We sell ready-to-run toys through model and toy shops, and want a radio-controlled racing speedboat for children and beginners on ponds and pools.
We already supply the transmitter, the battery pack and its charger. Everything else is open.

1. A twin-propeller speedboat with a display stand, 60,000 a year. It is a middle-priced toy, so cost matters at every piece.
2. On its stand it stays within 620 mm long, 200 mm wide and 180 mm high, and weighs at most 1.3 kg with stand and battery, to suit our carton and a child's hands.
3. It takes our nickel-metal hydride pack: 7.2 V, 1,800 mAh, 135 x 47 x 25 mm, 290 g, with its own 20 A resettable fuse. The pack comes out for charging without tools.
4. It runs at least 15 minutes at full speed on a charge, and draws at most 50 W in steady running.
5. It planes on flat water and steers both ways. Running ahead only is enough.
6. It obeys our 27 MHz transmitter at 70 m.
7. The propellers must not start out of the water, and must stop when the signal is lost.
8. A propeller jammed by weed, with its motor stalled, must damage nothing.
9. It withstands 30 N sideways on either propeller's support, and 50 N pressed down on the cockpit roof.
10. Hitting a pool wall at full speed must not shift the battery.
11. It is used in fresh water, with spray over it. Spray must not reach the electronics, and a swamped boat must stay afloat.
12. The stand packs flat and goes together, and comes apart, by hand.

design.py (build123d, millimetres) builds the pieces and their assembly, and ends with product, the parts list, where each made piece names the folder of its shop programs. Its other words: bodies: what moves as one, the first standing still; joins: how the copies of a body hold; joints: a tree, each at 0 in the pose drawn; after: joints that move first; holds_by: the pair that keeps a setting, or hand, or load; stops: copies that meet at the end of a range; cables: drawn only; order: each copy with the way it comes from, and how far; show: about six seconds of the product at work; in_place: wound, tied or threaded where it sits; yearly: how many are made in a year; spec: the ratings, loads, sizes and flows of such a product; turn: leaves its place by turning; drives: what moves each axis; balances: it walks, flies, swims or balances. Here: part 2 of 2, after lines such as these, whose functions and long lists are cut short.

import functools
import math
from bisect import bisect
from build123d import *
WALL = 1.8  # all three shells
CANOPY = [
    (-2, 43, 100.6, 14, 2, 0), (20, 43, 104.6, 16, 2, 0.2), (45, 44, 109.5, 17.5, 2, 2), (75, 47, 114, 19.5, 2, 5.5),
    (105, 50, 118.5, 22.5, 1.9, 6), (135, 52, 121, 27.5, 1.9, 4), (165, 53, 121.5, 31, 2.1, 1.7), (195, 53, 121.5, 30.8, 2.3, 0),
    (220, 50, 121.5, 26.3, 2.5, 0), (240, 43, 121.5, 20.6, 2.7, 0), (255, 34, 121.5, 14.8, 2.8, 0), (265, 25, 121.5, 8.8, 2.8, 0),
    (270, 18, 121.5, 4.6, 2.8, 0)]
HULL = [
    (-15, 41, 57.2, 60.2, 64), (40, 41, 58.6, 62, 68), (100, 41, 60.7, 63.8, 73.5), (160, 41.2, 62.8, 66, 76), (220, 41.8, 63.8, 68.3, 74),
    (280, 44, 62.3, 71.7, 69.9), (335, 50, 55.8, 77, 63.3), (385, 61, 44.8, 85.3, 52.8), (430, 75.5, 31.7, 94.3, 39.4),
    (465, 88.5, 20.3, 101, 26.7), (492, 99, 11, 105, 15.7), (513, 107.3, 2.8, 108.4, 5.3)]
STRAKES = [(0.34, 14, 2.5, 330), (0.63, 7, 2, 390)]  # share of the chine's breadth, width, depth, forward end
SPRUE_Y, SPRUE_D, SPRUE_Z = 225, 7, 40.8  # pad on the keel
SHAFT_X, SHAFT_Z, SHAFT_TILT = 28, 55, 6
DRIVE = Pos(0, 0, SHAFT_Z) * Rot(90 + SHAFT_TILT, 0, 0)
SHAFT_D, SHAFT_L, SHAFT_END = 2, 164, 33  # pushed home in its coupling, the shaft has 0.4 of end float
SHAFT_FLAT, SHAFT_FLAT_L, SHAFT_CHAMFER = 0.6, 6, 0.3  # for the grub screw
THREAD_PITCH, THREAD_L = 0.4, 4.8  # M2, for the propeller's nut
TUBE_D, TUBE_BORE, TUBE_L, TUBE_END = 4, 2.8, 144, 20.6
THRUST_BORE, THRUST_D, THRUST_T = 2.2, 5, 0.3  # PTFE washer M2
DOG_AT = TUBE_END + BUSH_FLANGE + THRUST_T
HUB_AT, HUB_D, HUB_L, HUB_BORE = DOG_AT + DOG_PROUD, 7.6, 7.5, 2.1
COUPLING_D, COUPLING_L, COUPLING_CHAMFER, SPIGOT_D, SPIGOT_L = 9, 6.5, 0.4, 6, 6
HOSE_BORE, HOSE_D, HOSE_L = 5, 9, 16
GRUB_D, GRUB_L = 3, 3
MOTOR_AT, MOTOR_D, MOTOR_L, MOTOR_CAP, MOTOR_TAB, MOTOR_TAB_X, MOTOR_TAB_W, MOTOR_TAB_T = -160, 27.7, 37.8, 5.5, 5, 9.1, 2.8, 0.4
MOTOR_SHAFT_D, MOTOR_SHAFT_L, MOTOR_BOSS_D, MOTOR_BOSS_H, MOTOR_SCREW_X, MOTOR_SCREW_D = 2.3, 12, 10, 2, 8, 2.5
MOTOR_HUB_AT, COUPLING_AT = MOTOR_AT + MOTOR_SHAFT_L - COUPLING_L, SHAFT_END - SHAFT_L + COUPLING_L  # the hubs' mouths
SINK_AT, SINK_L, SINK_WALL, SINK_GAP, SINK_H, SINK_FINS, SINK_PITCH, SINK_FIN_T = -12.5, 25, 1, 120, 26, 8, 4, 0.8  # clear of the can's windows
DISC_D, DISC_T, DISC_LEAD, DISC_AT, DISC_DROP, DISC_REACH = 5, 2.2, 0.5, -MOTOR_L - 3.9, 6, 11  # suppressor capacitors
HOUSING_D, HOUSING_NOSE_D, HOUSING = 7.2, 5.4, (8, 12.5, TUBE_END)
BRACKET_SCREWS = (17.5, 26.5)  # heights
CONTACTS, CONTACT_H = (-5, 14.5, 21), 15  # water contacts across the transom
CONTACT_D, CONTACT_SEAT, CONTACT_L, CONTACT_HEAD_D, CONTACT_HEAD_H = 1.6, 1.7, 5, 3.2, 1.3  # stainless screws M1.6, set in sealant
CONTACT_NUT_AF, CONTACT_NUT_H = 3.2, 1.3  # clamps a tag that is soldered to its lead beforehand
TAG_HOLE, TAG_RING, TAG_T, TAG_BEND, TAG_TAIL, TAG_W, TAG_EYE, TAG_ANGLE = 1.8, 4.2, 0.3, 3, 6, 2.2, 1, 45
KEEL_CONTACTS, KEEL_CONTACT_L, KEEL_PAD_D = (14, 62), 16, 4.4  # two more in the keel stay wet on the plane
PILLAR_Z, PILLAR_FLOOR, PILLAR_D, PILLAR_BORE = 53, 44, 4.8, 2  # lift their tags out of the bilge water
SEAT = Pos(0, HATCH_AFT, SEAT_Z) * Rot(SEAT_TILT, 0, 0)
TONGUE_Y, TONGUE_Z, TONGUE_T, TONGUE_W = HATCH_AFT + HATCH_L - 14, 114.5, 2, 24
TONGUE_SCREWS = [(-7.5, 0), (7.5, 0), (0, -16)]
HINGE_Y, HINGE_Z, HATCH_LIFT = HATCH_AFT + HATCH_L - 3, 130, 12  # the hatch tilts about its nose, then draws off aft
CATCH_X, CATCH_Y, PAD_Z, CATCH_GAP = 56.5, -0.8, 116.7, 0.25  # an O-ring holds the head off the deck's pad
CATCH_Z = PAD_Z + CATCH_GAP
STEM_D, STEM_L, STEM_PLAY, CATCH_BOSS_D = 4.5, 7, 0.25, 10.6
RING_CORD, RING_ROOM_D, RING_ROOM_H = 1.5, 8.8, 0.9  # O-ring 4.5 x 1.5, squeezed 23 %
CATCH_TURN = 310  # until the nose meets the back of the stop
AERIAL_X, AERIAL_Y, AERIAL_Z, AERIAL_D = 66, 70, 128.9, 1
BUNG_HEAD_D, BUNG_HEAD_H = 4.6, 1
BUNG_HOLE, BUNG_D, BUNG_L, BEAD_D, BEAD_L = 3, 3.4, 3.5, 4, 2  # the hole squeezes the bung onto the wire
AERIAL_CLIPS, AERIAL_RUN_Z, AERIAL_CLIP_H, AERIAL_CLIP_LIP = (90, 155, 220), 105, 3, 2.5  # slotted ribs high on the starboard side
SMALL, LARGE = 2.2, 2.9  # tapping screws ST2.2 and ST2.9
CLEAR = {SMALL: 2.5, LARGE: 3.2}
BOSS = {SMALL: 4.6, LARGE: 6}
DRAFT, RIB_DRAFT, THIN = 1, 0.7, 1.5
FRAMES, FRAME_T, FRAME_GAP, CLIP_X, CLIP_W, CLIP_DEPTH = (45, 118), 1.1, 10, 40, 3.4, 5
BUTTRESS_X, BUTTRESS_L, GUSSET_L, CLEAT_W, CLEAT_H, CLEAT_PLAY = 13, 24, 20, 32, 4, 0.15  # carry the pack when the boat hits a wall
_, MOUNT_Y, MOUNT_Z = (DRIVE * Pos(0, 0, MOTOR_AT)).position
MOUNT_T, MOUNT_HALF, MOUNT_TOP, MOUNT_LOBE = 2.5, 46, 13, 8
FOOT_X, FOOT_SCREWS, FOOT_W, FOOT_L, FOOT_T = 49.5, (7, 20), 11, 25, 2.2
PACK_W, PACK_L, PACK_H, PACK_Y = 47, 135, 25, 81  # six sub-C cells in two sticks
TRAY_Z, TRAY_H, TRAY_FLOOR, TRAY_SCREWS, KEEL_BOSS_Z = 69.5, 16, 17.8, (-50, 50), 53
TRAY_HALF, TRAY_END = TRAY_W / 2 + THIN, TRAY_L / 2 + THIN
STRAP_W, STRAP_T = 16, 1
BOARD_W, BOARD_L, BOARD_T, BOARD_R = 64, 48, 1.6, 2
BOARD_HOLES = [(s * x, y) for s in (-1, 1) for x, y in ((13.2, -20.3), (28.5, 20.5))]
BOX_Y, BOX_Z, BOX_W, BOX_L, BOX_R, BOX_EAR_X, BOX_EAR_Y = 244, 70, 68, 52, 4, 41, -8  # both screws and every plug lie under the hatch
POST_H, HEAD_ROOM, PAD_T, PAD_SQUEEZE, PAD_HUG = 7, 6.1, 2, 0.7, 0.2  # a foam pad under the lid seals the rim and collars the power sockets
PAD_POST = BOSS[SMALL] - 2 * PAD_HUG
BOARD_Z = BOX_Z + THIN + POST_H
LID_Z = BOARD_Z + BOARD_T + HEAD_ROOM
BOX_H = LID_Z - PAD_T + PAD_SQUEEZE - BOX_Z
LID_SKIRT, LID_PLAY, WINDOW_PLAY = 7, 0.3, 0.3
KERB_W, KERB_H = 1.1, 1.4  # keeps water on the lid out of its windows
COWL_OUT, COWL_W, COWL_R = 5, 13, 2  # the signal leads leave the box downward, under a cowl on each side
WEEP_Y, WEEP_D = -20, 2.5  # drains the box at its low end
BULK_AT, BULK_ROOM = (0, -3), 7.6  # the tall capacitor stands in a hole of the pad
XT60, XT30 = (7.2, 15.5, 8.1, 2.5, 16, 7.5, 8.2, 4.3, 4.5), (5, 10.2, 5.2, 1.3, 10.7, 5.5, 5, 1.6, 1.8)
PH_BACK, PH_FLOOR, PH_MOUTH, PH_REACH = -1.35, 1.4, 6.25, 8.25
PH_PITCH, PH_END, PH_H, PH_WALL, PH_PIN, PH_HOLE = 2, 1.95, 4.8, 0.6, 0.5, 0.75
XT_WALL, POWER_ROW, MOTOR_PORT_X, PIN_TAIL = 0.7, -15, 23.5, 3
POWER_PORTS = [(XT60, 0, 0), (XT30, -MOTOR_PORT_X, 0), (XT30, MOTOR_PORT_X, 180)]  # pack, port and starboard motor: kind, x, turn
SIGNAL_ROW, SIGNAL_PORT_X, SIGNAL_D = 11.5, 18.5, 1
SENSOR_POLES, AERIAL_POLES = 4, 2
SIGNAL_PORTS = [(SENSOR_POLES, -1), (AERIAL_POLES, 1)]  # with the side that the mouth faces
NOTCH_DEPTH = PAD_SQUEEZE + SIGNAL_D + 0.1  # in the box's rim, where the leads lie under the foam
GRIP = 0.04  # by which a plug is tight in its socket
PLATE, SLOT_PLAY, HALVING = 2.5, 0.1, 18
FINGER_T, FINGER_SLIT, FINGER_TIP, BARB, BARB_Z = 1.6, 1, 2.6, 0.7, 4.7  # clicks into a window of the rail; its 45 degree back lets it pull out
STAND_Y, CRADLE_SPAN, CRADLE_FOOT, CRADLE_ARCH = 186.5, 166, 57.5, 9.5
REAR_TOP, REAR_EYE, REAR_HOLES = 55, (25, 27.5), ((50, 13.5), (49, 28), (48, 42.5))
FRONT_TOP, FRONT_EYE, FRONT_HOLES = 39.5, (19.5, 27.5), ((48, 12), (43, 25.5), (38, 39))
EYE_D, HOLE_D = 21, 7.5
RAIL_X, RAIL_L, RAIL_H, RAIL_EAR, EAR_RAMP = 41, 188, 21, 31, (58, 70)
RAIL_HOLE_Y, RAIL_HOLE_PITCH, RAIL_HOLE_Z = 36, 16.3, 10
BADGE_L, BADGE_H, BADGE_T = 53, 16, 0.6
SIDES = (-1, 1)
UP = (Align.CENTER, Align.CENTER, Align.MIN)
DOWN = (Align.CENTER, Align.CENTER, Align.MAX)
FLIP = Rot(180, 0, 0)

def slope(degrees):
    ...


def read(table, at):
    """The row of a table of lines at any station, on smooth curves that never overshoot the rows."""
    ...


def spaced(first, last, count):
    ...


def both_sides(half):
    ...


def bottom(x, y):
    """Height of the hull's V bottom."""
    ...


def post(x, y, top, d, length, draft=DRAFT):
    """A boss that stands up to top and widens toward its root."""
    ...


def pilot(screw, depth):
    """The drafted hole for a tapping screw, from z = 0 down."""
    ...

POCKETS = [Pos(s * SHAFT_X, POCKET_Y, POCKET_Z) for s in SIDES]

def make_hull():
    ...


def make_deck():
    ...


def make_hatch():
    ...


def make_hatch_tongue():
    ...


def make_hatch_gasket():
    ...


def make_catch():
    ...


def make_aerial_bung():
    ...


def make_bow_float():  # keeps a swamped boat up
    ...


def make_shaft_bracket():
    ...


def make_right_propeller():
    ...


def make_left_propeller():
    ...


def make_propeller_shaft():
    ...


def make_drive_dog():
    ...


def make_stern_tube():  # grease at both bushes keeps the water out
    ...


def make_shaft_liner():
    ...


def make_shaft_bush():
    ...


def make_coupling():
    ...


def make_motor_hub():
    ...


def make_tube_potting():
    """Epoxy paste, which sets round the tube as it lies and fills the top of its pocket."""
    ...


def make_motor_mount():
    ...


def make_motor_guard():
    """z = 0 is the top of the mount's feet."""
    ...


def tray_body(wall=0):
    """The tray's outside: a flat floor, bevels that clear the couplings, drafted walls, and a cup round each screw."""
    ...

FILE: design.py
def make_battery_tray():
    with BuildPart() as tray:
        add(tray_body())
        with BuildSketch():  # cleats that bear on the backs of the hull's frames
            with Locations([(0, y - PACK_Y - (FRAME_T + THIN) / 2 - CLEAT_PLAY) for y in FRAMES]):
                Rectangle(CLEAT_W, THIN)
        extrude(amount=-CLEAT_H, taper=DRAFT)
        add(tray_body(THIN), mode=Mode.SUBTRACT)
        with BuildSketch(Plane.XZ.offset(2 - TRAY_END)):  # notch for the pack's lead
            Polygon((-6, TRAY_H - 6), (6, TRAY_H - 6), (7, TRAY_H + 1), (-7, TRAY_H + 1), align=None)
        extrude(amount=-4, mode=Mode.SUBTRACT)
        with Locations([(0, y) for y in TRAY_SCREWS]):
            Hole(CLEAR[LARGE] / 2)
    return tray.part


def box_body(wall=0):
    """The splash box, drawn down from its rim."""
    with BuildPart() as shell:
        with BuildSketch():
            RectangleRounded(BOX_W - 2 * wall, BOX_L - 2 * wall, BOX_R - wall)
        extrude(amount=wall - BOX_H, taper=DRAFT)
        fillet(shell.edges().group_by(Axis.Z)[0], 2 - wall)
    return shell.part


def xt_outline(kind, grow=0):
    """Section of an XT plug; its minus side, toward -x, has two cut corners that key it."""
    _, width, depth, corner, *_ = kind
    with BuildSketch() as outline:
        Rectangle(width + 2 * grow, depth + 2 * grow)
        chamfer(outline.vertices().group_by(Axis.X)[0], corner + 0.6 * grow)
    return outline.sketch


def windows(grow):
    """Where the three power sockets stand up through pad and lid."""
    with BuildSketch() as openings:
        for kind, x, turn in POWER_PORTS:
            with Locations(Pos(x, POWER_ROW) * Rot(0, 0, turn)):
                add(xt_outline(kind, grow))
    return openings.sketch


def signal_port(side):
    """A signal socket's place on the board; its mouth faces its own -y."""
    return Pos(side * SIGNAL_PORT_X, SIGNAL_ROW) * Rot(0, 0, 90 * side)


def lead_notches():
    """Through the box's rim, in front of the signal sockets."""
    with BuildPart() as notches:
        for ways, side in SIGNAL_PORTS:
            half = PH_PITCH * ways / 2 - 0.3
            with BuildSketch(Plane.YZ.offset(side * (BOX_W / 2 - 2 * THIN))):
                with Locations((SIGNAL_ROW, -NOTCH_DEPTH)):
                    Polygon(*both_sides([(half, 0), (half + 0.4, 2 * NOTCH_DEPTH)]), align=None)
            extrude(amount=side * BOX_W / 2)
    return notches.part


def lid_body(wall, height):
    """Drawn up from the edge of the skirt, which laps over the box all round and stands off it at the cowls."""
    with BuildPart() as body:
        for y, width, length, radius in ((0, BOX_W + 2 * LID_PLAY, BOX_L + 2 * LID_PLAY, BOX_R + LID_PLAY), (SIGNAL_ROW, BOX_W + 2 * COWL_OUT, COWL_W, COWL_R)):
            with BuildSketch(Plane((0, y, -LID_SKIRT))):
                RectangleRounded(width + 2 * wall, length + 2 * wall, radius + wall)
            extrude(amount=height, taper=DRAFT)
    return body.part


def make_receiver_box():
    """z = 0 is the rim."""
    with BuildPart() as box:
        add(box_body())
        with BuildSketch(Plane.XY.offset(-BOX_H)):
            with Locations((0, BOX_EAR_Y)):
                SlotCenterToCenter(2 * BOX_EAR_X, 9)
        extrude(amount=FOOT_T)
        add(box_body(THIN), mode=Mode.SUBTRACT)
        top = THIN + POST_H - BOX_H
        add([post(x, y, top, BOSS[SMALL], POST_H + 0.5) for x, y in BOARD_HOLES])
        with Locations([(x, y, top) for x, y in BOARD_HOLES]):
            add(pilot(SMALL, POST_H + 0.4), mode=Mode.SUBTRACT)
        with Locations([(s * BOX_EAR_X, BOX_EAR_Y) for s in SIDES]):
            Hole(CLEAR[LARGE] / 2)
        with Locations((0, WEEP_Y)):
            Hole(WEEP_D / 2)
        add(lead_notches(), mode=Mode.SUBTRACT)
    return box.part


def make_receiver_lid():
    """z = 0 is its underside. Its four posts clamp the board on those of the box, and set the pad's squeeze."""
    with BuildPart() as lid:
        add(lid_body(THIN, LID_SKIRT + THIN))
        add(lid_body(0, LID_SKIRT), mode=Mode.SUBTRACT)
        fillet(lid.edges().group_by(Axis.Z)[-1], 1)
        with Locations(BOARD_HOLES):
            Cone(BOSS[SMALL] / 2 - HEAD_ROOM * slope(DRAFT), BOSS[SMALL] / 2, HEAD_ROOM, align=DOWN)
        with Locations([(x, y, THIN) for x, y in BOARD_HOLES]):
            Cone(CLEAR[SMALL] / 2 + 0.05, CLEAR[SMALL] / 2 - 0.05, HEAD_ROOM + THIN, align=DOWN, mode=Mode.SUBTRACT)
        extrude(Pos(0, 0, THIN) * windows(WINDOW_PLAY + KERB_W), amount=KERB_H, dir=(0, 0, 1))
        extrude(windows(WINDOW_PLAY), amount=THIN + KERB_H, dir=(0, 0, 1), mode=Mode.SUBTRACT)
    return lid.part


def pad_outline():
    with BuildSketch() as outline:
        RectangleRounded(BOX_W, BOX_L, BOX_R)
        add(windows(-PAD_HUG), mode=Mode.SUBTRACT)
        with Locations(BOARD_HOLES):
            Circle(PAD_POST / 2, mode=Mode.SUBTRACT)
        with Locations(BULK_AT):
            Circle(BULK_ROOM / 2, mode=Mode.SUBTRACT)
    return outline.sketch


def make_lid_pad():
    with BuildPart() as pad:
        extrude(pad_outline(), amount=PAD_T)
    return pad.part


def make_receiver_board():
    with BuildPart() as board:
        with BuildSketch():
            RectangleRounded(BOARD_W, BOARD_L, BOARD_R)
            with Locations(BOARD_HOLES):
                Circle(CLEAR[SMALL] / 2, mode=Mode.SUBTRACT)
            for (pitch, *_, hole), x, _ in POWER_PORTS:
                with Locations((x, POWER_ROW)), GridLocations(pitch, 0, 2, 1):
                    Circle(hole / 2, mode=Mode.SUBTRACT)
            for ways, side in SIGNAL_PORTS:
                with Locations(signal_port(side)), GridLocations(PH_PITCH, 0, ways, 1):
                    Circle(PH_HOLE / 2, mode=Mode.SUBTRACT)
        extrude(amount=BOARD_T)
    return board.part


# ---- Stand

def cradle(y, top, eye, holes):
    """Lies in its own XY plane. The V takes the hull's bottom and is notched for the strakes."""
    aft = y - PLATE / 2
    chine = read(HULL, aft)[2]
    outer, inner = RAIL_X + PLATE / 2 + SLOT_PLAY, RAIL_X - PLATE / 2 - SLOT_PLAY
    with BuildPart() as plate:
        with BuildSketch():
            back = inner - FINGER_T
            finger = [(back - FINGER_SLIT, CRADLE_ARCH), (back - FINGER_SLIT, HALVING), (back, HALVING), (back, FINGER_TIP), (inner - 0.3, FINGER_TIP), (inner + BARB, BARB_Z - 0.4), (inner + BARB, BARB_Z), (inner, BARB_Z + BARB)]
            half = [(0, CRADLE_ARCH), *finger, (inner, HALVING), (outer, HALVING), (outer, 2), (outer + 0.8, 0), (CRADLE_FOOT, 0), (top, bottom(top, aft))]
            Polygon(*both_sides(half), (0, bottom(0, aft)), align=None)
            for side in SIDES:
                for share, width, depth, _ in STRAKES:
                    x = share * chine
                    if x + 3 < top:
                        notch = [(x - width - 1, bottom(x - width - 1, aft) + 0.2), (x + 0.8, bottom(x, aft) - depth - 0.8), (x + 1.5, bottom(x + 1.5, aft) + 0.2)]
                    else:
                        notch = [(x - width - 1, bottom(x - width - 1, aft) + 0.2), (top + 2, bottom(x, aft) - depth - 0.8), (top + 2, bottom(top + 2, aft) + 0.2)]
                    Polygon(*[(side * u, v) for u, v in notch][::side], align=None, mode=Mode.SUBTRACT)
                with Locations((side * eye[0], eye[1])):
                    Circle(EYE_D / 2, mode=Mode.SUBTRACT)
                with Locations([(side * x, z) for x, z in holes]):
                    Circle(HOLE_D / 2, mode=Mode.SUBTRACT)
        extrude(amount=PLATE / 2, both=True)
    return plate.part


def make_rear_cradle():
    return cradle(STAND_Y - CRADLE_SPAN / 2, REAR_TOP, REAR_EYE, REAR_HOLES)


def make_front_cradle():
    return cradle(STAND_Y + CRADLE_SPAN / 2, FRONT_TOP, FRONT_EYE, FRONT_HOLES)


def make_stand_rail():
    near, far, end = (CRADLE_SPAN - PLATE) / 2 - SLOT_PLAY, (CRADLE_SPAN + PLATE) / 2 + SLOT_PLAY, RAIL_L / 2
    with BuildPart() as rail:
        with BuildSketch():
            half = [(end, 0), (end, RAIL_EAR - 3), (end - 3, RAIL_EAR), (far + 0.6, RAIL_EAR), (far, RAIL_EAR - 1), (far, HALVING),
                    (near, HALVING), (near, RAIL_EAR - 1), (near - 0.6, RAIL_EAR), (EAR_RAMP[1], RAIL_EAR), (EAR_RAMP[0], RAIL_H)]
            Polygon(*both_sides(half), align=None)
            with Locations([(s * (RAIL_HOLE_Y + k * RAIL_HOLE_PITCH), RAIL_HOLE_Z) for s in SIDES for k in range(3)]):
                Circle(HOLE_D / 2, mode=Mode.SUBTRACT)
            with Locations([(s * CRADLE_SPAN / 2, BARB_Z + BARB) for s in SIDES]):  # windows for the cradles' barbs
                Rectangle(far - near + 0.2, BARB_Z + BARB - FINGER_TIP, align=(Align.CENTER, Align.MAX), mode=Mode.SUBTRACT)
        extrude(amount=PLATE / 2, both=True)
        with BuildSketch(Plane.XY.offset(PLATE / 2)):  # raised panel for the maker's label
            with Locations((0, RAIL_H / 2)):
                RectangleRounded(BADGE_L, BADGE_H, 1)
        extrude(amount=BADGE_T, taper=10)
    return rail.part


# ---- Bought parts

def pan_screw(d, length, head_d, head_h, point):
    with BuildPart() as screw:
        Cylinder(head_d / 2, head_h, align=UP)
        fillet(screw.edges().sort_by(Axis.Z)[-1], 0.45 * head_h)
        with BuildSketch(Plane.XZ):
            Polygon((0, 0), (0, -length), (d / 2 - point / 2, -length), (d / 2, point - length), (d / 2, 0), align=None)
        revolve(axis=Axis.Z)
        with BuildSketch(Plane.XY.offset(head_h)):
            Rectangle(0.55 * head_d, 0.2 * d)
            Rectangle(0.2 * d, 0.55 * head_d)
        extrude(amount=-0.6 * head_h, mode=Mode.SUBTRACT)
    return screw.part


def tapping_screw(d, length):
    return pan_screw(d, length, 1.9 * d, 0.83 * d, 0.8 * d)


def make_grub_screw():
    with BuildPart() as grub:
        Cylinder(GRUB_D / 2, GRUB_L, align=DOWN)
        chamfer(grub.edges().sort_by(Axis.Z)[0], 0.35)
        with BuildSketch():
            RegularPolygon(0.75, 6, major_radius=False)
        extrude(amount=-1.2, mode=Mode.SUBTRACT)
    return grub.part


def make_propeller_nut():
    with BuildPart() as nut:
        Cylinder(2.3, 1.6, align=UP)
        chamfer(nut.edges().filter_by(GeomType.CIRCLE), 0.25)
        with BuildSketch():
            RegularPolygon(2, 6, major_radius=False)
        extrude(amount=1.6, mode=Mode.INTERSECT)
        with Locations((0, 0, 1.6)):  # collar round the nylon insert
            Cone(1.9, 1.6, 0.6, align=UP)
        Hole(SHAFT_D / 2)
    return nut.part


def make_contact_nut():
    with BuildPart() as nut:
        Cylinder(0.58 * CONTACT_NUT_AF, CONTACT_NUT_H, align=UP)
        chamfer(nut.edges().filter_by(GeomType.CIRCLE), 0.2)
        with BuildSketch():
            RegularPolygon(CONTACT_NUT_AF / 2, 6, major_radius=False)
        extrude(amount=CONTACT_NUT_H, mode=Mode.INTERSECT)
        Hole(CONTACT_D / 2)
    return nut.part


TAG_KNEE = Pos(TAG_BEND, 0, TAG_T / 2) * Rot(0, -TAG_ANGLE, 0)
TAG_TIP = TAG_KNEE * Pos(TAG_TAIL - TAG_W / 2, 0, 0)


def make_contact_tag():
    with BuildPart() as tag:
        with BuildSketch():
            Circle(TAG_RING / 2)
            Rectangle(TAG_BEND, TAG_W, align=(Align.MIN, Align.CENTER))
            Circle(TAG_HOLE / 2, mode=Mode.SUBTRACT)
        extrude(amount=TAG_T)
        with Locations(TAG_KNEE):
            Cylinder(TAG_T / 2, TAG_W, rotation=(90, 0, 0))
        with BuildSketch(Plane(TAG_TIP)):
            Circle(TAG_W / 2)
            Rectangle(TAG_TAIL - TAG_W / 2, TAG_W, align=(Align.MAX, Align.CENTER))
            Circle(TAG_EYE / 2, mode=Mode.SUBTRACT)
        extrude(amount=TAG_T / 2, both=True)
    return tag.part


def washer(bore, d, thickness):
    with BuildPart() as ring:
        Cylinder(d / 2, thickness, align=UP)
        Hole(bore / 2)
    return ring.part


def make_catch_ring():
    with BuildPart() as ring:
        Torus((STEM_D + RING_CORD) / 2, RING_CORD / 2)
    return ring.part


def make_motor():
    with BuildPart() as motor:
        Cylinder(MOTOR_D / 2, MOTOR_L - MOTOR_CAP, align=DOWN)
        fillet(motor.edges().sort_by(Axis.Z)[-1], 0.9)
        with Locations((0, 0, MOTOR_CAP - MOTOR_L)):  # end cap
            Cylinder(MOTOR_D / 2 - 0.5, MOTOR_CAP, align=DOWN)
        Cylinder(MOTOR_BOSS_D / 2, MOTOR_BOSS_H, align=UP)
        Cylinder(MOTOR_SHAFT_D / 2 + 0.02, 2 * MOTOR_BOSS_H + 2, mode=Mode.SUBTRACT)
        with Locations((0, 0, -MOTOR_L)):
            Cylinder(MOTOR_BOSS_D / 2, MOTOR_TAB / 2, align=DOWN)
            with GridLocations(2 * MOTOR_TAB_X, 0, 2, 1):
                Box(MOTOR_TAB_T, MOTOR_TAB_W, MOTOR_TAB, align=DOWN)
        with GridLocations(2 * MOTOR_SCREW_X, 0, 2, 1):
            Cylinder(MOTOR_SCREW_D / 2, 6, mode=Mode.SUBTRACT)
        with Locations([(0, s * MOTOR_D / 2, -8) for s in SIDES]):  # cooling windows
            Box(9.7, 4, 8, mode=Mode.SUBTRACT)
    return motor.part


def make_motor_shaft():
    with BuildPart() as shaft:
        with Locations((0, 0, MOTOR_SHAFT_L)):
            Cylinder(MOTOR_SHAFT_D / 2, MOTOR_SHAFT_L + MOTOR_BOSS_H + 0.9, align=DOWN)
        chamfer(shaft.edges().sort_by(Axis.Z)[-1], 0.2)
    return shaft.part


def make_heat_sink():
    """Extruded clip that springs on the can; its fins stand upright."""
    inside = MOTOR_D / 2 - GRIP
    with BuildPart() as sink:
        with BuildSketch():
            Circle(inside + SINK_WALL)
            with GridLocations(SINK_PITCH, 0, SINK_FINS, 1):
                Rectangle(SINK_FIN_T, SINK_H, align=(Align.CENTER, Align.MIN))
            Circle(inside, mode=Mode.SUBTRACT)
            Polygon((0, 0), *both_sides([(MOTOR_D * slope(SINK_GAP / 2), -MOTOR_D)]), align=None, mode=Mode.SUBTRACT)
        extrude(amount=-SINK_L)
    return sink.part


def make_brush_capacitor():
    """Ceramic disc between a motor's two tabs."""
    with BuildPart() as capacitor:
        Cylinder(DISC_D / 2, DISC_T)
        fillet(capacitor.edges().filter_by(GeomType.CIRCLE), 0.8)
        Cylinder(DISC_LEAD / 2, 2 * MOTOR_TAB_X - MOTOR_TAB_T, rotation=(0, 90, 0))
    return capacitor.part


def make_can_capacitor():
    """Ceramic disc under a tab; its other lead is bent along the can. The origin lies in the tab."""
    rim = math.sqrt((MOTOR_D / 2 + DISC_LEAD / 2) ** 2 - MOTOR_TAB_X ** 2)
    with BuildPart() as capacitor:
        with Locations((0, -DISC_DROP)):
            Cylinder(DISC_D / 2, DISC_T)
        fillet(capacitor.edges().filter_by(GeomType.CIRCLE), 0.8)
        with BuildLine(Plane.YZ):
            FilletPolyline((-MOTOR_TAB_W / 2, 0), (-rim, 0), (-rim, DISC_REACH), radius=1)
        with BuildSketch(Plane.XZ.offset(MOTOR_TAB_W / 2)):
            Circle(DISC_LEAD / 2)
        sweep()
    return capacitor.part


def make_battery():
    with BuildPart() as pack:
        with BuildSketch(Plane.XZ):
            with Locations((0, PACK_H / 2)):
                SlotOverall(PACK_W, PACK_H)
        extrude(amount=PACK_L / 2, both=True)
        fillet(pack.edges().group_by(Axis.Y)[0] + pack.edges().group_by(Axis.Y)[-1], 2)
    return pack.part


def make_battery_strap():
    """Hook-and-loop strap, drawn closed round tray and pack."""
    bevel = TRAY_HALF - TRAY_FLOOR
    with BuildPart() as strap:
        with BuildSketch(Plane.XZ):
            half = [(TRAY_FLOOR, 0), (TRAY_HALF, bevel), (TRAY_HALF + (TRAY_H - bevel) * slope(DRAFT), TRAY_H)]
            over = [(PACK_W / 2 - PACK_H / 2 + 0.504 * PACK_H * math.cos(a), THIN + PACK_H / 2 + min(0.504 * PACK_H * math.sin(a), PACK_H / 2)) for a in spaced(0.7, 1.5, 5)]
            inside = Polygon(*both_sides(half + over), align=None)
            offset(amount=STRAP_T)
            add(inside, mode=Mode.SUBTRACT)
        extrude(amount=STRAP_W / 2, both=True)
    return strap.part


def power_socket(kind):
    """Upright XT socket on the board's top; the origin lies between its solder pins."""
    pitch, *_, height, mouth, _, pin, _ = kind
    with BuildPart() as socket:
        extrude(xt_outline(kind), amount=height)
        with BuildSketch(Plane.XY.offset(height)):
            add(xt_outline(kind, -XT_WALL))
        extrude(amount=-mouth, mode=Mode.SUBTRACT)
        with GridLocations(pitch, 0, 2, 1):
            Cylinder(pin / 2, PIN_TAIL, align=DOWN)
    return socket.part


def power_plug(kind):
    *_, height, mouth, grip, _, _ = kind
    with BuildPart() as plug:
        for grow, length in ((0, grip), (GRIP / 2 - XT_WALL, 0.2 - mouth)):
            with BuildSketch(Plane.XY.offset(height)):
                add(xt_outline(kind, grow))
            extrude(amount=length)
    return plug.part


def signal_socket(ways):
    """Side-entry JST PH on the board's top; the origin lies in the middle of its solder pins."""
    with BuildPart() as socket:
        with BuildSketch(Plane.XZ.offset(PH_BACK)):
            Rectangle(PH_PITCH * (ways - 1) + 2 * PH_END, PH_H, align=(Align.CENTER, Align.MIN))
        extrude(amount=PH_MOUTH - PH_BACK)
        with GridLocations(PH_PITCH, 0, ways, 1):
            Box(PH_PIN, PH_PIN, PIN_TAIL, align=DOWN)
        add(signal_plug(ways, GRIP), mode=Mode.SUBTRACT)
    return socket.part


def signal_plug(ways, under=0):
    with BuildPart() as plug:
        with BuildSketch(Plane.XZ.offset(PH_FLOOR)):
            with Locations((0, PH_H / 2)):
                Rectangle(PH_PITCH * (ways - 1) + 2 * (PH_END - PH_WALL) - under, PH_H - 2 * PH_WALL - under)
            with Locations((0, PH_H - PH_WALL)):  # polarising rib
                Rectangle(1, PH_WALL)
        extrude(amount=PH_REACH - PH_FLOOR)
    return plug.part


# ---- Places

def line(side, station, x=0, height=0):
    """A place on the port (-1) or starboard (1) drive line."""
    return DRIVE * Pos(side * SHAFT_X + x, height, station)


CATCHES = [Pos(s * CATCH_X, CATCH_Y, CATCH_Z) for s in SIDES]
BOARD = Pos(0, BOX_Y, BOARD_Z)
PACK_PORT, *MOTOR_PORTS = (BOARD * Pos(x, POWER_ROW, BOARD_T) * Rot(0, 0, turn) for _, x, turn in POWER_PORTS)
SENSOR_PORT, AERIAL_PORT = (BOARD * Pos(0, 0, BOARD_T) * signal_port(side) for _, side in SIGNAL_PORTS)
TAGS = [*[DRIVE * Pos(x, CONTACT_H, -WALL) * FLIP * Rot(0, 0, -90) for x in CONTACTS], *[Pos(0, y, PILLAR_Z) * Rot(0, 0, 180) for y in KEEL_CONTACTS]]
# station, way up (1) or down (-1), distance of the tip from the axis
GRUBS = [(MOTOR_HUB_AT + COUPLING_L / 2, 1, MOTOR_SHAFT_D / 2), (MOTOR_HUB_AT + COUPLING_L / 2, -1, MOTOR_SHAFT_D / 2),
         (COUPLING_AT - COUPLING_L / 2, -1, SHAFT_D / 2), (COUPLING_AT - COUPLING_L / 2, 1, SHAFT_FLAT)]

if __name__ == "__main__":
    bracket, shaft, tube, bush, coupling = make_shaft_bracket(), make_propeller_shaft(), make_stern_tube(), make_shaft_bush(), make_coupling()
    liner, motor, motor_shaft, grub, nut, potting = make_shaft_liner(), make_motor(), make_motor_shaft(), make_grub_screw(), make_propeller_nut(), make_tube_potting()
    contact, keel_contact = (pan_screw(CONTACT_D, length, CONTACT_HEAD_D, CONTACT_HEAD_H, 0.3) for length in (CONTACT_L, KEEL_CONTACT_L))
    tag, contact_nut = make_contact_tag(), make_contact_nut()
    dog, motor_hub, hose, sink = make_drive_dog(), make_motor_hub(), washer(HOSE_BORE, HOSE_D, HOSE_L), make_heat_sink()
    brush_capacitor, can_capacitor = make_brush_capacitor(), make_can_capacitor()
    catch, ring, rail, socket, plug = make_catch(), make_catch_ring(), make_stand_rail(), power_socket(XT30), power_plug(XT30)
    small_screw, long_screw, large_screw = tapping_screw(SMALL, 6.5), tapping_screw(SMALL, 16), tapping_screw(LARGE, 9.5)
    motor_screw, thrust_washer, catch_washer = pan_screw(MOTOR_SCREW_D, 5, 5, 2.1, 0.4), washer(THRUST_BORE, THRUST_D, THRUST_T), washer(2.7, 6, 0.5)
    assembly = Compound(children=[
        Location() * make_hull(),  # Hull-1
        Location() * make_deck(),  # Deck-1
        Location() * make_hatch(),  # Hatch-1
        Pos(0, TONGUE_Y, TONGUE_Z) * make_hatch_tongue(),  # Hatch tongue-1
        *[Pos(x, TONGUE_Y + y, TONGUE_Z - TONGUE_T) * FLIP * small_screw for x, y in TONGUE_SCREWS],  # Tongue screw
        SEAT * make_hatch_gasket(),  # Hatch gasket-1
        *[at * catch for at in CATCHES],  # Catch
        *[at * Pos(0, 0, -(RING_ROOM_H + CATCH_GAP) / 2) * ring for at in CATCHES],  # Catch ring
        *[at * Pos(0, 0, -STEM_L) * FLIP * catch_washer for at in CATCHES],  # Catch washer
        *[at * Pos(0, 0, -STEM_L - 0.5) * FLIP * small_screw for at in CATCHES],  # Catch screw
        Pos(AERIAL_X, AERIAL_Y, AERIAL_Z) * make_aerial_bung(),  # Aerial bung-1
        Location() * make_bow_float(),  # Bow float-1
        *[line(s, 0) * bracket for s in SIDES],  # Shaft bracket
        *[line(s, -WALL, height=h) * FLIP * small_screw for s in SIDES for h in BRACKET_SCREWS],  # Bracket screw
        *[DRIVE * Pos(x, CONTACT_H) * contact for x in CONTACTS],  # Water contact
        *[Pos(0, y, SPRUE_Z) * FLIP * keel_contact for y in KEEL_CONTACTS],  # Keel contact
        *[at * tag for at in TAGS],  # Contact tag
        *[at * Pos(0, 0, TAG_T) * contact_nut for at in TAGS],  # Contact nut
        *[line(s, TUBE_END) * tube for s in SIDES],  # Stern tube
        *[at * potting for at in POCKETS],  # Tube potting
        *[line(s, TUBE_END) * liner for s in SIDES],  # Shaft liner
        *[at * bush for s in SIDES for at in (line(s, TUBE_END), line(s, TUBE_END - TUBE_L) * FLIP)],  # Shaft bush
        *[line(s, SHAFT_END) * shaft for s in SIDES],  # Propeller shaft
        *[line(s, DOG_AT - THRUST_T) * thrust_washer for s in SIDES],  # Thrust washer
        *[line(s, DOG_AT) * dog for s in SIDES],  # Drive dog
        line(-1, HUB_AT) * make_left_propeller(),  # Left propeller-1
        line(1, HUB_AT) * make_right_propeller(),  # Right propeller-1
        *[line(s, HUB_AT + HUB_L) * nut for s in SIDES],  # Propeller nut
        *[line(s, COUPLING_AT) * Rot(0, 180, 0) * coupling for s in SIDES],  # Coupling
        *[line(s, (MOTOR_HUB_AT + COUPLING_AT - HOSE_L) / 2) * hose for s in SIDES],  # Coupling hose
        *[line(s, MOTOR_HUB_AT) * motor_hub for s in SIDES],  # Motor hub
        *[line(s, at, height=way * (tip + GRUB_L)) * Rot(-90 * way, 0, 0) * grub for s in SIDES for at, way, tip in GRUBS],  # Grub screw
        *[line(s, MOTOR_AT) * motor for s in SIDES],  # Motor
        *[line(s, MOTOR_AT) * motor_shaft for s in SIDES],  # Motor shaft
        *[line(s, MOTOR_AT + SINK_AT) * sink for s in SIDES],  # Heat sink
        *[line(s, MOTOR_AT + DISC_AT) * brush_capacitor for s in SIDES],  # Brush capacitor
        *[line(s, MOTOR_AT + DISC_AT, x=k * MOTOR_TAB_X) * can_capacitor for s in SIDES for k in SIDES],  # Can capacitor
        *[line(s, MOTOR_AT + MOUNT_T, x=k * MOTOR_SCREW_X) * motor_screw for s in SIDES for k in SIDES],  # Motor screw
        Pos(0, MOUNT_Y, MOUNT_Z) * make_motor_mount(),  # Motor mount-1
        Pos(0, MOUNT_Y, MOUNT_Z + FOOT_T) * make_motor_guard(),  # Motor guard-1
        *[Pos(s * FOOT_X, MOUNT_Y + y, MOUNT_Z + FOOT_T + THIN) * large_screw for s in SIDES for y in FOOT_SCREWS],  # Mount screw
        Pos(0, PACK_Y, TRAY_Z) * make_battery_tray(),  # Battery tray-1
        *[Pos(0, PACK_Y + y, KEEL_BOSS_Z + THIN) * large_screw for y in TRAY_SCREWS],  # Tray screw
        Pos(0, PACK_Y, TRAY_Z + THIN) * make_battery(),  # Battery-1
        Pos(0, PACK_Y, TRAY_Z) * make_battery_strap(),  # Battery strap-1
        Pos(0, BOX_Y, BOX_Z + BOX_H) * make_receiver_box(),  # Receiver box-1
        *[Pos(s * BOX_EAR_X, BOX_Y + BOX_EAR_Y, BOX_Z + FOOT_T) * large_screw for s in SIDES],  # Box screw
        BOARD * make_receiver_board(),  # Receiver board-1
        PACK_PORT * power_socket(XT60),  # Pack socket-1
        PACK_PORT * power_plug(XT60),  # Pack plug-1
        *[at * socket for at in MOTOR_PORTS],  # Power socket
        *[at * plug for at in MOTOR_PORTS],  # Power plug
        SENSOR_PORT * signal_socket(SENSOR_POLES),  # Sensor socket-1
        SENSOR_PORT * signal_plug(SENSOR_POLES),  # Sensor plug-1
        AERIAL_PORT * signal_socket(AERIAL_POLES),  # Aerial socket-1
        AERIAL_PORT * signal_plug(AERIAL_POLES),  # Aerial plug-1
        Pos(0, BOX_Y, LID_Z - PAD_T) * make_lid_pad(),  # Lid pad-1
        Pos(0, BOX_Y, LID_Z) * make_receiver_lid(),  # Receiver lid-1
        *[Pos(x, BOX_Y + y, LID_Z + THIN) * long_screw for x, y in BOARD_HOLES],  # Lid screw
        Pos(0, STAND_Y - CRADLE_SPAN / 2) * Rot(90, 0, 0) * make_rear_cradle(),  # Rear cradle-1
        Pos(0, STAND_Y + CRADLE_SPAN / 2) * Rot(90, 0, 0) * make_front_cradle(),  # Front cradle-1
        *[Pos(s * RAIL_X, STAND_Y) * Rot(0, 0, 90 * s) * Rot(90, 0, 0) * rail for s in SIDES],  # Stand rail
    ])


def spot(place):
    return [round(v, 2) for v in place.position]


def wire(d, colour, *points, start=None, end=None):
    """A lead through points of the boat; it runs at each the way from the point before to the next."""
    points = [Vector(*p) for p in points]
    ways = [(b - p).normalized() + (p - a).normalized() for a, p, b in zip(points, points[1:], points[2:])]
    ways = [Vector(*start) if start else points[1] - points[0], *ways, Vector(*end) if end else points[-1] - points[-2]]
    return {"d": d, "finish": f"{colour} plastic", "through": [["boat", [round(v, 2) for v in p], [round(v, 3) for v in w.normalized()]] for p, w in zip(points, ways)]}

AHEAD, UPWARD, DOWNWARD = (0, 1, 0), (0, 0, 1), (0, 0, -1)
POLES = ((1, "red"), (-1, "black"))
PACK_D, POWER_D = 3, 1.8  # 2 and 1 mm2; the signal leads have 0.2
PACK_FRONT, PACK_LEAD_Z = PACK_Y + PACK_L / 2, TRAY_Z + THIN + PACK_H - 7


def power_pin(port, kind, pole):
    pitch, *_, height, _, grip, _, _ = kind
    return (port * Pos(pole * pitch / 2, 0, height + grip)).position


def box_exit(port, side, x):
    """From a signal plug's pole at x through the notch in the box's rim, down inside the cowl, and round a drip loop."""
    pole = (port * Pos(x, -PH_REACH, PH_H / 2)).position
    z = BOX_Z + BOX_H - NOTCH_DEPTH + SIGNAL_D / 2 + 0.05
    return [pole, *[Vector(side * (BOX_W / 2 + out), pole.Y, z - drop) for out, drop in ((-THIN, 0), (0.2, 0), (2.5, 1), (3.5, 3.3), (3.5, 6), (4.7, 8.8), (7.5, 10))]]


def eye(n):
    """Where a lead is soldered to a contact's tag."""
    return (TAGS[n] * TAG_TIP * Pos(0, 0, TAG_T / 2)).position


def pack_lead(pole, colour):
    """Over the motor mount, along the guard's trough, and in a loop down into the plug."""
    x, y, z = power_pin(PACK_PORT, XT60, pole)
    return wire(PACK_D, colour, (x, PACK_FRONT, PACK_LEAD_Z), (x, MOUNT_Y + 16, PACK_LEAD_Z + 4), (x, y - 40, z), (x, y - 16, z + 16), (x, y, z), start=AHEAD, end=DOWNWARD)


def motor_lead(side, pole, colour):
    """The port motor takes its red lead on the other tab, and so turns the other way."""
    pin, tab = power_pin(MOTOR_PORTS[side > 0], XT30, pole), line(side, MOTOR_AT - MOTOR_L - MOTOR_TAB, x=-side * pole * MOTOR_TAB_X).position
    return wire(POWER_D, colour, tab, (tab.X, tab.Y + 7, tab.Z + 8), ((tab.X + pin.X) / 2, pin.Y - 19, pin.Z + 2), (pin.X, pin.Y - 9, pin.Z + 9), pin, start=(0, 1, 1.5), end=DOWNWARD)


def sense_lead(k, pole, *first, start):
    """From a contact's tag along the port side, through the frames' notches and outboard of the motor, to a pole of the sensor plug."""
    lane, leaving = (1 - k) * 1.1, box_exit(SENSOR_PORT, -1, (pole - (SENSOR_POLES + 1) / 2) * PH_PITCH)
    notches = [(lane - CLIP_X, y + lead, TRAY_Z - 3.5) for y in FRAMES if y > first[-1][1] for lead in (-4, 0, 4)]
    beside = [(lane - 50, 142, 76), (lane - 59, 170, 86), (lane - 57, 215, 88), (2 * lane - 51, leaving[0].Y - 9, 78)]
    return wire(SIGNAL_D, "blue", *first, *notches, *beside, *leaving[::-1], start=start, end=(1, 0, 0))


def aerial():
    """Out of the box, through the clips, knotted under the bung, and over the side."""
    leaving = box_exit(AERIAL_PORT, 1, -PH_PITCH / 2)
    clipped = [(AERIAL_X, y + lead, AERIAL_RUN_Z) for y in AERIAL_CLIPS[::-1] for lead in (4, 0, -4)]
    knot = [(0, 3, -19), (-1.4, 1.4, -13), (0.8, -1.3, -8), (1.4, -0.7, -8), (1, 0.8, -9), (0, 1.4, -10), (-1, 0.8, -11), (-1.4, -0.7, -12), (-0.8, -1.3, -12), (1.4, 1, -9.5)]
    bung = [(AERIAL_X + x, AERIAL_Y + y, AERIAL_Z + z) for x, y, z in (*knot, *((0, 0, z) for z in (-7, -BUNG_L - BEAD_L, BUNG_HEAD_H - 1, BUNG_HEAD_H)))]
    outside = [(67, 69.8, 132.2), (70, 69, 133), (79, 66, 127), (87, 62, 115), (82, 52, 75), (66, 32, 37), (62, 12, 26), (57, 17, 22), (53, 30, 25), (51, 33, 30), (48, 18, 26), (47, 13, 14)]
    return wire(AERIAL_D, "red", *leaving, (50, 250, 80), (62, 236, 100), *clipped, *bung, *outside, start=(1, 0, 0))


def moulded(folder, material, finish):
    return {"folder": folder, "material": material, "finish": finish}


def copies(name, *numbers):
    return [f"{name}-{n}" for n in numbers]


def put(names, way, travel):
    return {"put": names, "from": list(way), "travel": travel}


YELLOW, GREEN = "#f8e21a plastic", "#2db83d plastic"
MOTOR_NAME = "small brushed DC motor 380, 7.2 V, 12200 rpm"  # 60 turns of 0.35 wire, 0.58 ohm
STALL = 0.062
AFT = [round(v, 5) for v in Plane(DRIVE).z_dir]
FORE = [-v for v in AFT]
SQUARE = [round(v, 5) for v in Plane(DRIVE).y_dir]
UNDER = [-v for v in SQUARE]
HINGE = {"at": [0, HINGE_Y, HINGE_Z], "axis": [-1, 0, 0]}
LINES = (("port", -1, 1, "Left propeller-1"), ("starboard", 1, 2, "Right propeller-1"))
CONTACT_SCREWS = [*copies("Water contact", 1, 2, 3), *copies("Keel contact", 1, 2)]
SOCKETS = ["Pack socket-1", *copies("Power socket", 1, 2), "Sensor socket-1", "Aerial socket-1"]
PLUGS = [name.replace("socket", "plug") for name in SOCKETS]


def motor_steps():
    return [put(["Motor mount-1"], UPWARD, 30),
            *[put([f"Motor-{n}", f"Motor shaft-{n}"], FORE, 50) for n in (1, 2)],
            put(copies("Motor screw", 1, 2, 3, 4), AFT, 20),
            put(copies("Heat sink", 1, 2), FORE, 40),
            put(copies("Brush capacitor", 1, 2), FORE, 10),
            put(copies("Can capacitor", 1, 2, 3, 4), UNDER, 15),
            put(copies("Motor hub", 1, 2), AFT, 20),
            put(copies("Grub screw", 1, 5), SQUARE, 10),
            put(copies("Coupling hose", 1, 2), AFT, 10),
            put(copies("Coupling", 1, 2), AFT, 10),
            put(copies("Grub screw", 2, 3, 6, 7), UNDER, 10)]


def receiver_steps():
    return [put(["Receiver box-1"], UPWARD, 60),
            put(copies("Box screw", 1, 2), UPWARD, 30),
            {"group": "board", "steps": [put(["Receiver board-1"], UPWARD, 10), put(SOCKETS, UPWARD, 15)]},
            put(["@board"], UPWARD, 60),
            *[{"put": [plug_copy], "path": [[side * (PH_MOUTH - PH_FLOOR + 0.35), 0, 0], [0, 0, 50]]} for plug_copy, side in zip(PLUGS[3:], SIDES)],
            {"group": "lid", "steps": [put(["Receiver lid-1"], UPWARD, 10), put(["Lid pad-1"], DOWNWARD, 15)]},
            put(["@lid"], UPWARD, 60),
            put(copies("Lid screw", 1, 2, 3, 4), UPWARD, 25)]


product = {
    "name": "Twin-screw RC racing speedboat with stand",
    "yearly": 60000,
    "pieces": {
        "Hull": moulded("hull", "ABS", GREEN),
        "Deck": moulded("deck", "ABS", YELLOW),
        "Hatch": moulded("hatch", "ABS", YELLOW),
        "Hatch tongue": moulded("hatch_tongue", "ABS", YELLOW),
        "Hatch gasket": {"folder": "hatch_gasket", "material": "foam", "finish": "black foam"},
        "Lid pad": {"folder": "lid_pad", "material": "foam", "finish": "black foam"},
        "Catch": moulded("catch", "acetal (POM)", YELLOW),
        "Aerial bung": moulded("aerial_bung", "rubber EPDM", "black rubber"),
        "Bow float": moulded("bow_float", "foam", "white foam"),
        "Shaft bracket": moulded("shaft_bracket", "PA6", "white plastic"),
        "Left propeller": moulded("left_propeller", "PA6-GF30", "black plastic"),
        "Right propeller": moulded("right_propeller", "PA6-GF30", "black plastic"),
        "Motor mount": moulded("motor_mount", "PA6-GF30", "black plastic"),
        "Motor guard": moulded("motor_guard", "PA6-GF30", "black plastic"),
        "Battery tray": moulded("battery_tray", "ABS", "white plastic"),
        "Receiver box": moulded("receiver_box", "ABS", "white plastic"),
        "Receiver lid": moulded("receiver_lid", "ABS", "white plastic"),
        "Rear cradle": moulded("rear_cradle", "ABS", "black plastic"),
        "Front cradle": moulded("front_cradle", "ABS", "black plastic"),
        "Stand rail": moulded("stand_rail", "ABS", "black plastic"),
        "Propeller shaft": {"folder": "propeller_shaft", "material": "stainless steel 303", "finish": "stainless steel",
                            "threads": [{"male": True, "d": SHAFT_D, "pitch": THREAD_PITCH, "from": [0, 0, 0], "to": [0, 0, -THREAD_L]}]},
        "Stern tube": {"folder": "stern_tube", "material": "brass C260", "finish": "brass"},
        "Shaft bush": {"folder": "shaft_bush", "material": "phosphor bronze", "finish": "bronze"},
        "Coupling": {"folder": "coupling", "material": "brass C360", "finish": "brass"},
        "Motor hub": {"folder": "motor_hub", "material": "brass C360", "finish": "brass"},
        "Drive dog": {"folder": "drive_dog", "material": "brass C260", "finish": "brass"},
        "Receiver board": {"folder": "receiver_board", "material": "FR4", "finish": "green plastic"},
        "Motor": {"bought": MOTOR_NAME, "material": "steel", "finish": "zinc steel", "grams": 70.2,
                  "threads": [{"male": False, "d": MOTOR_SCREW_D, "pitch": 0.45, "from": [s * MOTOR_SCREW_X, 0, 0], "to": [s * MOTOR_SCREW_X, 0, -3]} for s in SIDES]},
        "Motor shaft": {"bought": MOTOR_NAME, "material": "steel", "finish": "steel", "grams": 0.5},
        "Heat sink": {"bought": "clip-on finned heat sink for a 380 motor, 25 long", "material": "aluminium 6063-T6", "finish": "blue anodised aluminium", "grams": 10},
        "Brush capacitor": {"bought": "ceramic disc capacitor 100 nF 50 V, leaded", "material": "ceramic", "finish": "orange plastic", "grams": 0.15},
        "Can capacitor": {"bought": "ceramic disc capacitor 47 nF 50 V, leaded", "material": "ceramic", "finish": "orange plastic", "grams": 0.15},
        "Coupling hose": {"bought": "rubber hose 5 x 9, NBR 65 Shore A, cut to 16", "material": "rubber NBR", "finish": "black rubber", "grams": 0.9},
        "Battery": {"bought": "NiMH battery pack 7.2 V 1800 mAh, six sub-C cells and a 20 A resettable fuse in shrink sleeve", "material": "steel", "finish": "blue plastic", "grams": 290},
        "Battery strap": {"bought": "hook-and-loop strap 16 x 200", "material": "fabric", "finish": "black fabric", "grams": 2},
        "Pack plug": {"bought": "AMASS XT60-F plug, 2 poles, 30 A, 60 A peak", "material": "PA6", "finish": "yellow plastic", "grams": 3.3},
        "Pack socket": {"bought": "AMASS XT60-M upright board socket, 2 poles, 30 A, 60 A peak", "material": "PA6", "finish": "yellow plastic", "grams": 3.4},
        "Power socket": {"bought": "AMASS XT30UPB-M upright board socket, 2 poles, 15 A, 30 A peak", "material": "PA6", "finish": "yellow plastic", "grams": 0.9},
        "Power plug": {"bought": "AMASS XT30U-F plug, 2 poles, 15 A, 30 A peak", "material": "PA6", "finish": "yellow plastic", "grams": 0.9},
        "Sensor socket": {"bought": "JST S4B-PH-K-S side-entry board socket, 4 poles", "material": "PA6", "finish": "white plastic", "grams": 0.4},
        "Sensor plug": {"bought": "JST PHR-4 plug, 4 poles", "material": "PA6", "finish": "white plastic", "grams": 0.3},
        "Aerial socket": {"bought": "JST S2B-PH-K-S side-entry board socket, 2 poles", "material": "PA6", "finish": "white plastic", "grams": 0.3},
        "Aerial plug": {"bought": "JST PHR-2 plug, 2 poles", "material": "PA6", "finish": "white plastic", "grams": 0.2},
        "Water contact": {"bought": "ISO7045 M1.6x5", "finish": "stainless steel"},
        "Keel contact": {"bought": "ISO7045 M1.6x16", "finish": "stainless steel"},
        "Contact nut": {"bought": "ISO4032 M1.6", "finish": "stainless steel"},  # tightened to 0.05 N m
        "Contact tag": {"bought": "solder tag M1.6, tail bent up 45 deg", "material": "brass C260", "finish": "tin", "grams": 0.06},
        "Tube potting": {"bought": "two-part epoxy resin paste, 0.4 ml", "material": "epoxy", "finish": "grey plastic", "grams": 0.5},
        "Thrust washer": {"bought": "ptfe washer M2, 2.2 x 5 x 0.3", "material": "ptfe", "finish": "white plastic", "grams": 0.01},
        "Shaft liner": {"bought": "PTFE sleeving 2.2 x 2.7, cut to 133", "material": "ptfe", "finish": "white plastic", "grams": 0.6},
        "Catch ring": {"bought": "ORING 4.5x1.5", "material": "rubber NBR"},
        "Catch washer": {"bought": "ISO7089 M2.5", "finish": "stainless steel"},
        "Propeller nut": {"bought": "ISO10511 M2", "material": "brass", "finish": "brass"},  # tightened to 0.05 N m
        "Grub screw": {"bought": "ISO4026 M3x3", "finish": "stainless steel"},  # these and the motor screws are set with thread-locking compound
        "Motor screw": {"bought": "ISO7045 M2.5x5", "finish": "stainless steel"},
        **{f"{name} screw": {"bought": "TAPPING 2.2x6.5", "finish": "stainless steel"} for name in ("Tongue", "Catch", "Bracket")},
        "Lid screw": {"bought": "TAPPING 2.2x16", "finish": "stainless steel"},
        **{f"{name} screw": {"bought": "TAPPING 2.9x9.5", "finish": "stainless steel"} for name in ("Mount", "Tray", "Box")},
    },
    "bodies": {
        "boat": ["Hull-1"],
        **{f"{name} screw": [blades, *[f"{piece}-{n}" for piece in ("Propeller shaft", "Drive dog", "Propeller nut", "Coupling", "Coupling hose", "Motor hub", "Motor shaft")],
                             *copies("Grub screw", *range(4 * n - 3, 4 * n + 1))] for name, _, n, blades in LINES},
        **{f"{name} catch": [f"Catch-{n}", f"Catch washer-{n}", f"Catch screw-{n}"] for name, _, n, _ in LINES},
        "hatch": ["Hatch-1", "Hatch tongue-1", *copies("Tongue screw", 1, 2, 3)],
    },
    "joins": [
        ["Deck-1", "Hull-1", "glue"], ["Hatch gasket-1", "Deck-1", "glue"], ["Aerial bung-1", "Deck-1", "snap"], ["Bow float-1", "Hull-1", "glue"],
        *[[tube, "Hull-1", "glue"] for tube in copies("Stern tube", 1, 2)],
        *[[f"Shaft bush-{n}", f"Stern tube-{(n + 1) // 2}", "glue"] for n in (1, 2, 3, 4)],
        *[[f"Tube potting-{n}", held, "glue"] for n in (1, 2) for held in ("Hull-1", f"Stern tube-{n}")],
        *[[screw_copy, "Hull-1", "glue"] for screw_copy in CONTACT_SCREWS],  # a nut holds each; sealant on head and shank shuts its hole
        *[[bracket_copy, "Hull-1", "glue"] for bracket_copy in copies("Shaft bracket", 1, 2)],  # screws hold it; it is bedded in sealant, which shuts their holes
        ["Battery strap-1", "Battery-1", "tie"], ["Battery strap-1", "Battery tray-1", "tie"],  # closed on itself by hook and loop
        *[[f"Drive dog-{n}", f"Propeller shaft-{n}", "press"] for n in (1, 2)],
        *[[f"Coupling hose-{n}", f"{half}-{n}", "press"] for n in (1, 2) for half in ("Coupling", "Motor hub")],
        *[[f"Heat sink-{n}", f"Motor-{n}", "clamp"] for n in (1, 2)],
        *[[capacitor, f"Motor-{n}", "solder"] for n in (1, 2) for capacitor in (f"Brush capacitor-{n}", *copies("Can capacitor", 2 * n - 1, 2 * n))],
        ["Lid pad-1", "Receiver lid-1", "glue"],  # self-adhesive
        *[[socket, "Receiver board-1", "solder"] for socket in SOCKETS],
        *[[plug, socket, "press"] for plug, socket in zip(PLUGS, SOCKETS)],  # they hold by their own sprung contacts, and pull out by hand
        *[[cradle_copy, rail_copy, "snap"] for cradle_copy in ("Rear cradle-1", "Front cradle-1") for rail_copy in copies("Stand rail", 1, 2)],
        ["Hull-1", "Rear cradle-1", "rests"], ["Hull-1", "Front cradle-1", "rests"],
    ],
    "joints": [
        *[{"name": f"{name} propeller", "type": "hinge", "on": "boat", "moves": f"{name} screw", "at": spot(line(s, 0)), "axis": FORE if s > 0 else AFT} for name, s, _, _ in LINES],
        *[{"name": f"{name} catch", "type": "hinge", "on": "boat", "moves": f"{name} catch", "at": spot(CATCHES[n - 1]), "axis": [0, 0, -s], "range": [0, CATCH_TURN],
           "holds_by": [f"Catch-{n}", "Hatch-1"]} for name, s, n, _ in LINES],
        # The hatch has no hinge: the hand tilts it on its tongue, draws it 9 mm aft and lifts it right off
        {"name": "hatch", "type": "hinge", "on": "boat", "moves": "hatch", **HINGE, "range": [0, HATCH_LIFT], "after": {"port catch": 90, "starboard catch": 90}, "holds_by": "hand"},
    ],
    "stops": [{"joint": f"{name} catch", "at": at, "between": [f"Catch-{n}", "Hatch-1"]} for name, _, n, _ in LINES for at in (0, CATCH_TURN)],
    # Direct drive, ahead only. The motor bears 11 mN m for good, and gives 62 mN m at 12.4 A stalled.
    # On the plane a 30 x 32 propeller runs half under water and takes 10 mN m and 2.3 A at 9,900 rpm, for 13 km/h; held at rest, 21 mN m and 4.3 A at 7,600 rpm.
    # Running, a motor loses 4.8 W from 105 cm2 of can and fins, and warms by 31 to 47 K.
    # After 5 s of overload the board holds it to 2.5 A (11 mN m): nosed into reeds or fouled it then loses 5.5 W at most, and warms by 36 to 54 K.
    # Both rises are for bare motors and sinks in open air. The guard slows the air, so they will be higher, and are to be measured with the hatch shut.
    "drives": [{"joint": f"{name} propeller", "by": [f"Motor-{n}", f"Motor shaft-{n}"], "rated": 0.011, "peak": STALL, "speed": 60000, "brake": False} for name, _, n, _ in LINES],
    "balances": True,  # it floats
    # Rail +BATT: 7.2 V from the pack (20 A fuse) by 2 mm2 and the XT60 pair (30 A) to J1: 4.6 A running (23 minutes), 25 A at most with both motors stalled.
    # Its plug stands on the receiver's lid, clear of the motors; pulling it isolates the boat.
    # Rail +5V: fuse F3 (0.2 A) and regulator U1, 5 mA, for the 27 MHz detector (tuned by C14) and the decoder U2.
    # Port motor: fuse F1 (holds 3.3 A, trips at 5.5), MOSFET Q1, 10 milliohm shunt R18, diode D1, XT30 pair J2 (15 A), 1 mm2. Starboard motor: F2, Q2, R19, D2, J3.
    # U2 reads each shunt: over 2.5 A for 5 s it chops that motor back to 2.5 A, and over 6 A for 0.3 s it stops it until the stick is let go. Three capacitors on each motor quiet its brushes.
    # Water interlock, blue 0.2 mm2 to J4: U2 pulses the forward keel contact (0.2 ms in 20) through C18, so no direct current flows in the water,
    # and reads the aft keel contact and the three on the transom across 330k each. Over 2 V is wet: 3.1 V at 20 uS/cm, 2.3 V at 10, and 0.8 V through the film on a lifted hull.
    # The motors start only when keel and transom are both wet, and run on while the keel is (held 0.5 s over a wave). No water or no signal turns Q1 and Q2 off.
    # J4's second pin is a grounded guard beside the probe's, so a drop in the socket reads as dry. No shaft or tube is in the circuit.
    # The tags are soldered to their leads on the bench. Sealant caps their nuts, and beds the leads in the notches of frames, clips and box
    # Aerial: red 0.2 mm2 from J5, in three clips high on the starboard side, 45 mm from the coupling; a knot under the bung takes any pull. Its end hangs loose, and is tied up in a hank for running.
    # There are no brakes, encoders or fans.
    "cables": [
        *[pack_lead(pole, colour) for pole, colour in POLES],
        *[motor_lead(side, pole, colour) for side in SIDES for pole, colour in POLES],
        sense_lead(0, 4, eye(0), (-12, 7, 77), (-28, 8, 75), (-40, 24, 69), start=(-1, 0.6, 0)),
        sense_lead(1, 3, eye(3), (-11, 15, 61), (-19, 18, 64), (-32, 26, 64.5), start=(-1, 0, 1)),
        sense_lead(2, 1, eye(4), (-11, 63, 61), (-18, 65, 65.5), (-30, 69, 67), (-41, 92, 66.5), start=(-1, 0, 1)),
        *[wire(SIGNAL_D, "blue", eye(n), eye(n + 1), start=(1, 0.6, 0), end=(1, -0.6, 0)) for n in (0, 1)],
        aerial(),
    ],
    "order": [
        put(copies("Stand rail", 1, 2), UPWARD, 40),
        put(["Rear cradle-1", "Front cradle-1"], UPWARD, 40),
        {"group": "boat", "steps": [
            put(["Hull-1"], UPWARD, 100),
            put(CONTACT_SCREWS[:3], AFT, 15),
            put(CONTACT_SCREWS[3:], DOWNWARD, 25),
            *[put(copies(name, *numbers), way, 15) for name in ("Contact tag", "Contact nut") for numbers, way in (((1, 2, 3), FORE), ((4, 5), UPWARD))],
            put(copies("Shaft bracket", 1, 2), AFT, 30),
            # Spigot and tube line each bracket up before it is screwed tight
            *[step for n in (1, 2) for step in (
                {"group": f"tube {n}", "steps": [put([f"Stern tube-{n}"], AFT, 20), put([f"Shaft bush-{2 * n - 1}"], AFT, 10), put([f"Shaft liner-{n}"], FORE, 160)]},
                put([f"@tube {n}"], AFT, 180))],
            put(copies("Bracket screw", 1, 2, 3, 4), FORE, 15),
            put(copies("Shaft bush", 2, 4), FORE, 10),
            {"group": "motors", "steps": motor_steps()},
            put(["@motors"], UPWARD, 80),
            put(["Motor guard-1"], UPWARD, 80),
            put(copies("Mount screw", 1, 2, 3, 4), UPWARD, 20),
            *[step for n in (1, 2) for step in (
                {"group": f"shaft {n}", "steps": [put([f"Propeller shaft-{n}"], AFT, 20), put([f"Drive dog-{n}"], AFT, 15), put([f"Thrust washer-{n}"], FORE, 160)]},
                put([f"@shaft {n}"], AFT, 190))],
            put(copies("Grub screw", 4, 8), SQUARE, 10),
            {"put": copies("Tube potting", 1, 2), "in_place": "poured"},  # once both lines turn freely
            put(["Left propeller-1", "Right propeller-1"], AFT, 20),
            put(copies("Propeller nut", 1, 2), AFT, 10),
            put(["Battery tray-1"], UPWARD, 80),
            put(copies("Tray screw", 1, 2), UPWARD, 50),
            *receiver_steps(),
            put(["Bow float-1"], UPWARD, 80),
            put(["Battery-1"], UPWARD, 80),
            {"put": ["Battery strap-1"], "in_place": "wound"},
            put(PLUGS[:3], UPWARD, 20),
            {"group": "deck", "steps": [
                put(["Deck-1"], UPWARD, 30),
                put(["Aerial bung-1", *copies("Catch ring", 1, 2)], UPWARD, 10),
                put(["Hatch gasket-1"], UPWARD, 40),
                {"group": "hatch", "steps": [put(["Hatch-1"], UPWARD, 30), put(["Hatch tongue-1"], DOWNWARD, 15), put(copies("Tongue screw", 1, 2, 3), DOWNWARD, 15)]},
                {"put": ["@hatch"], "turn": {**HINGE, "angle": HATCH_LIFT}, "path": [[0, -9, -0.5], [0, 0, 60]]},
                put(copies("Catch", 1, 2), UPWARD, 15),
                put(copies("Catch washer", 1, 2), DOWNWARD, 15),
                put(copies("Catch screw", 1, 2), DOWNWARD, 15)]},
            put(["@deck"], UPWARD, 60),
        ]},
        put(["@boat"], UPWARD, 60),
    ],
    "show": [
        {"move": {"port propeller": 1080, "starboard propeller": 1080}, "seconds": 2, "steady": True},
        {"move": {"starboard propeller": 1800}, "seconds": 1, "steady": True},
        {"move": {"port propeller": 1800}, "seconds": 1, "steady": True},
        {"move": {"port catch": 90, "starboard catch": 90}, "seconds": 0.7},
        {"move": {"hatch": HATCH_LIFT}, "seconds": 1.3},
    ],
    "spec": {"size": [176, 553, 162], "grams": 1043, "volts": 7.2, "watts": 50, "run_hours": 0.25,
             "loads": [*[{"joint": f"{name} propeller", "newton_metres": STALL} for name, *_ in LINES],
                       {"on": "Shaft bracket-2", "newtons": 30, "way": [-1, 0, 0], "at": spot(line(1, HOUSING[1], x=HOUSING_D / 2))},
                       {"on": "Hatch-1", "newtons": 50, "way": [0, 0, -1], "at": [0, CANOPY[6][0], CANOPY[6][2] + CANOPY[6][3]]}]},
}
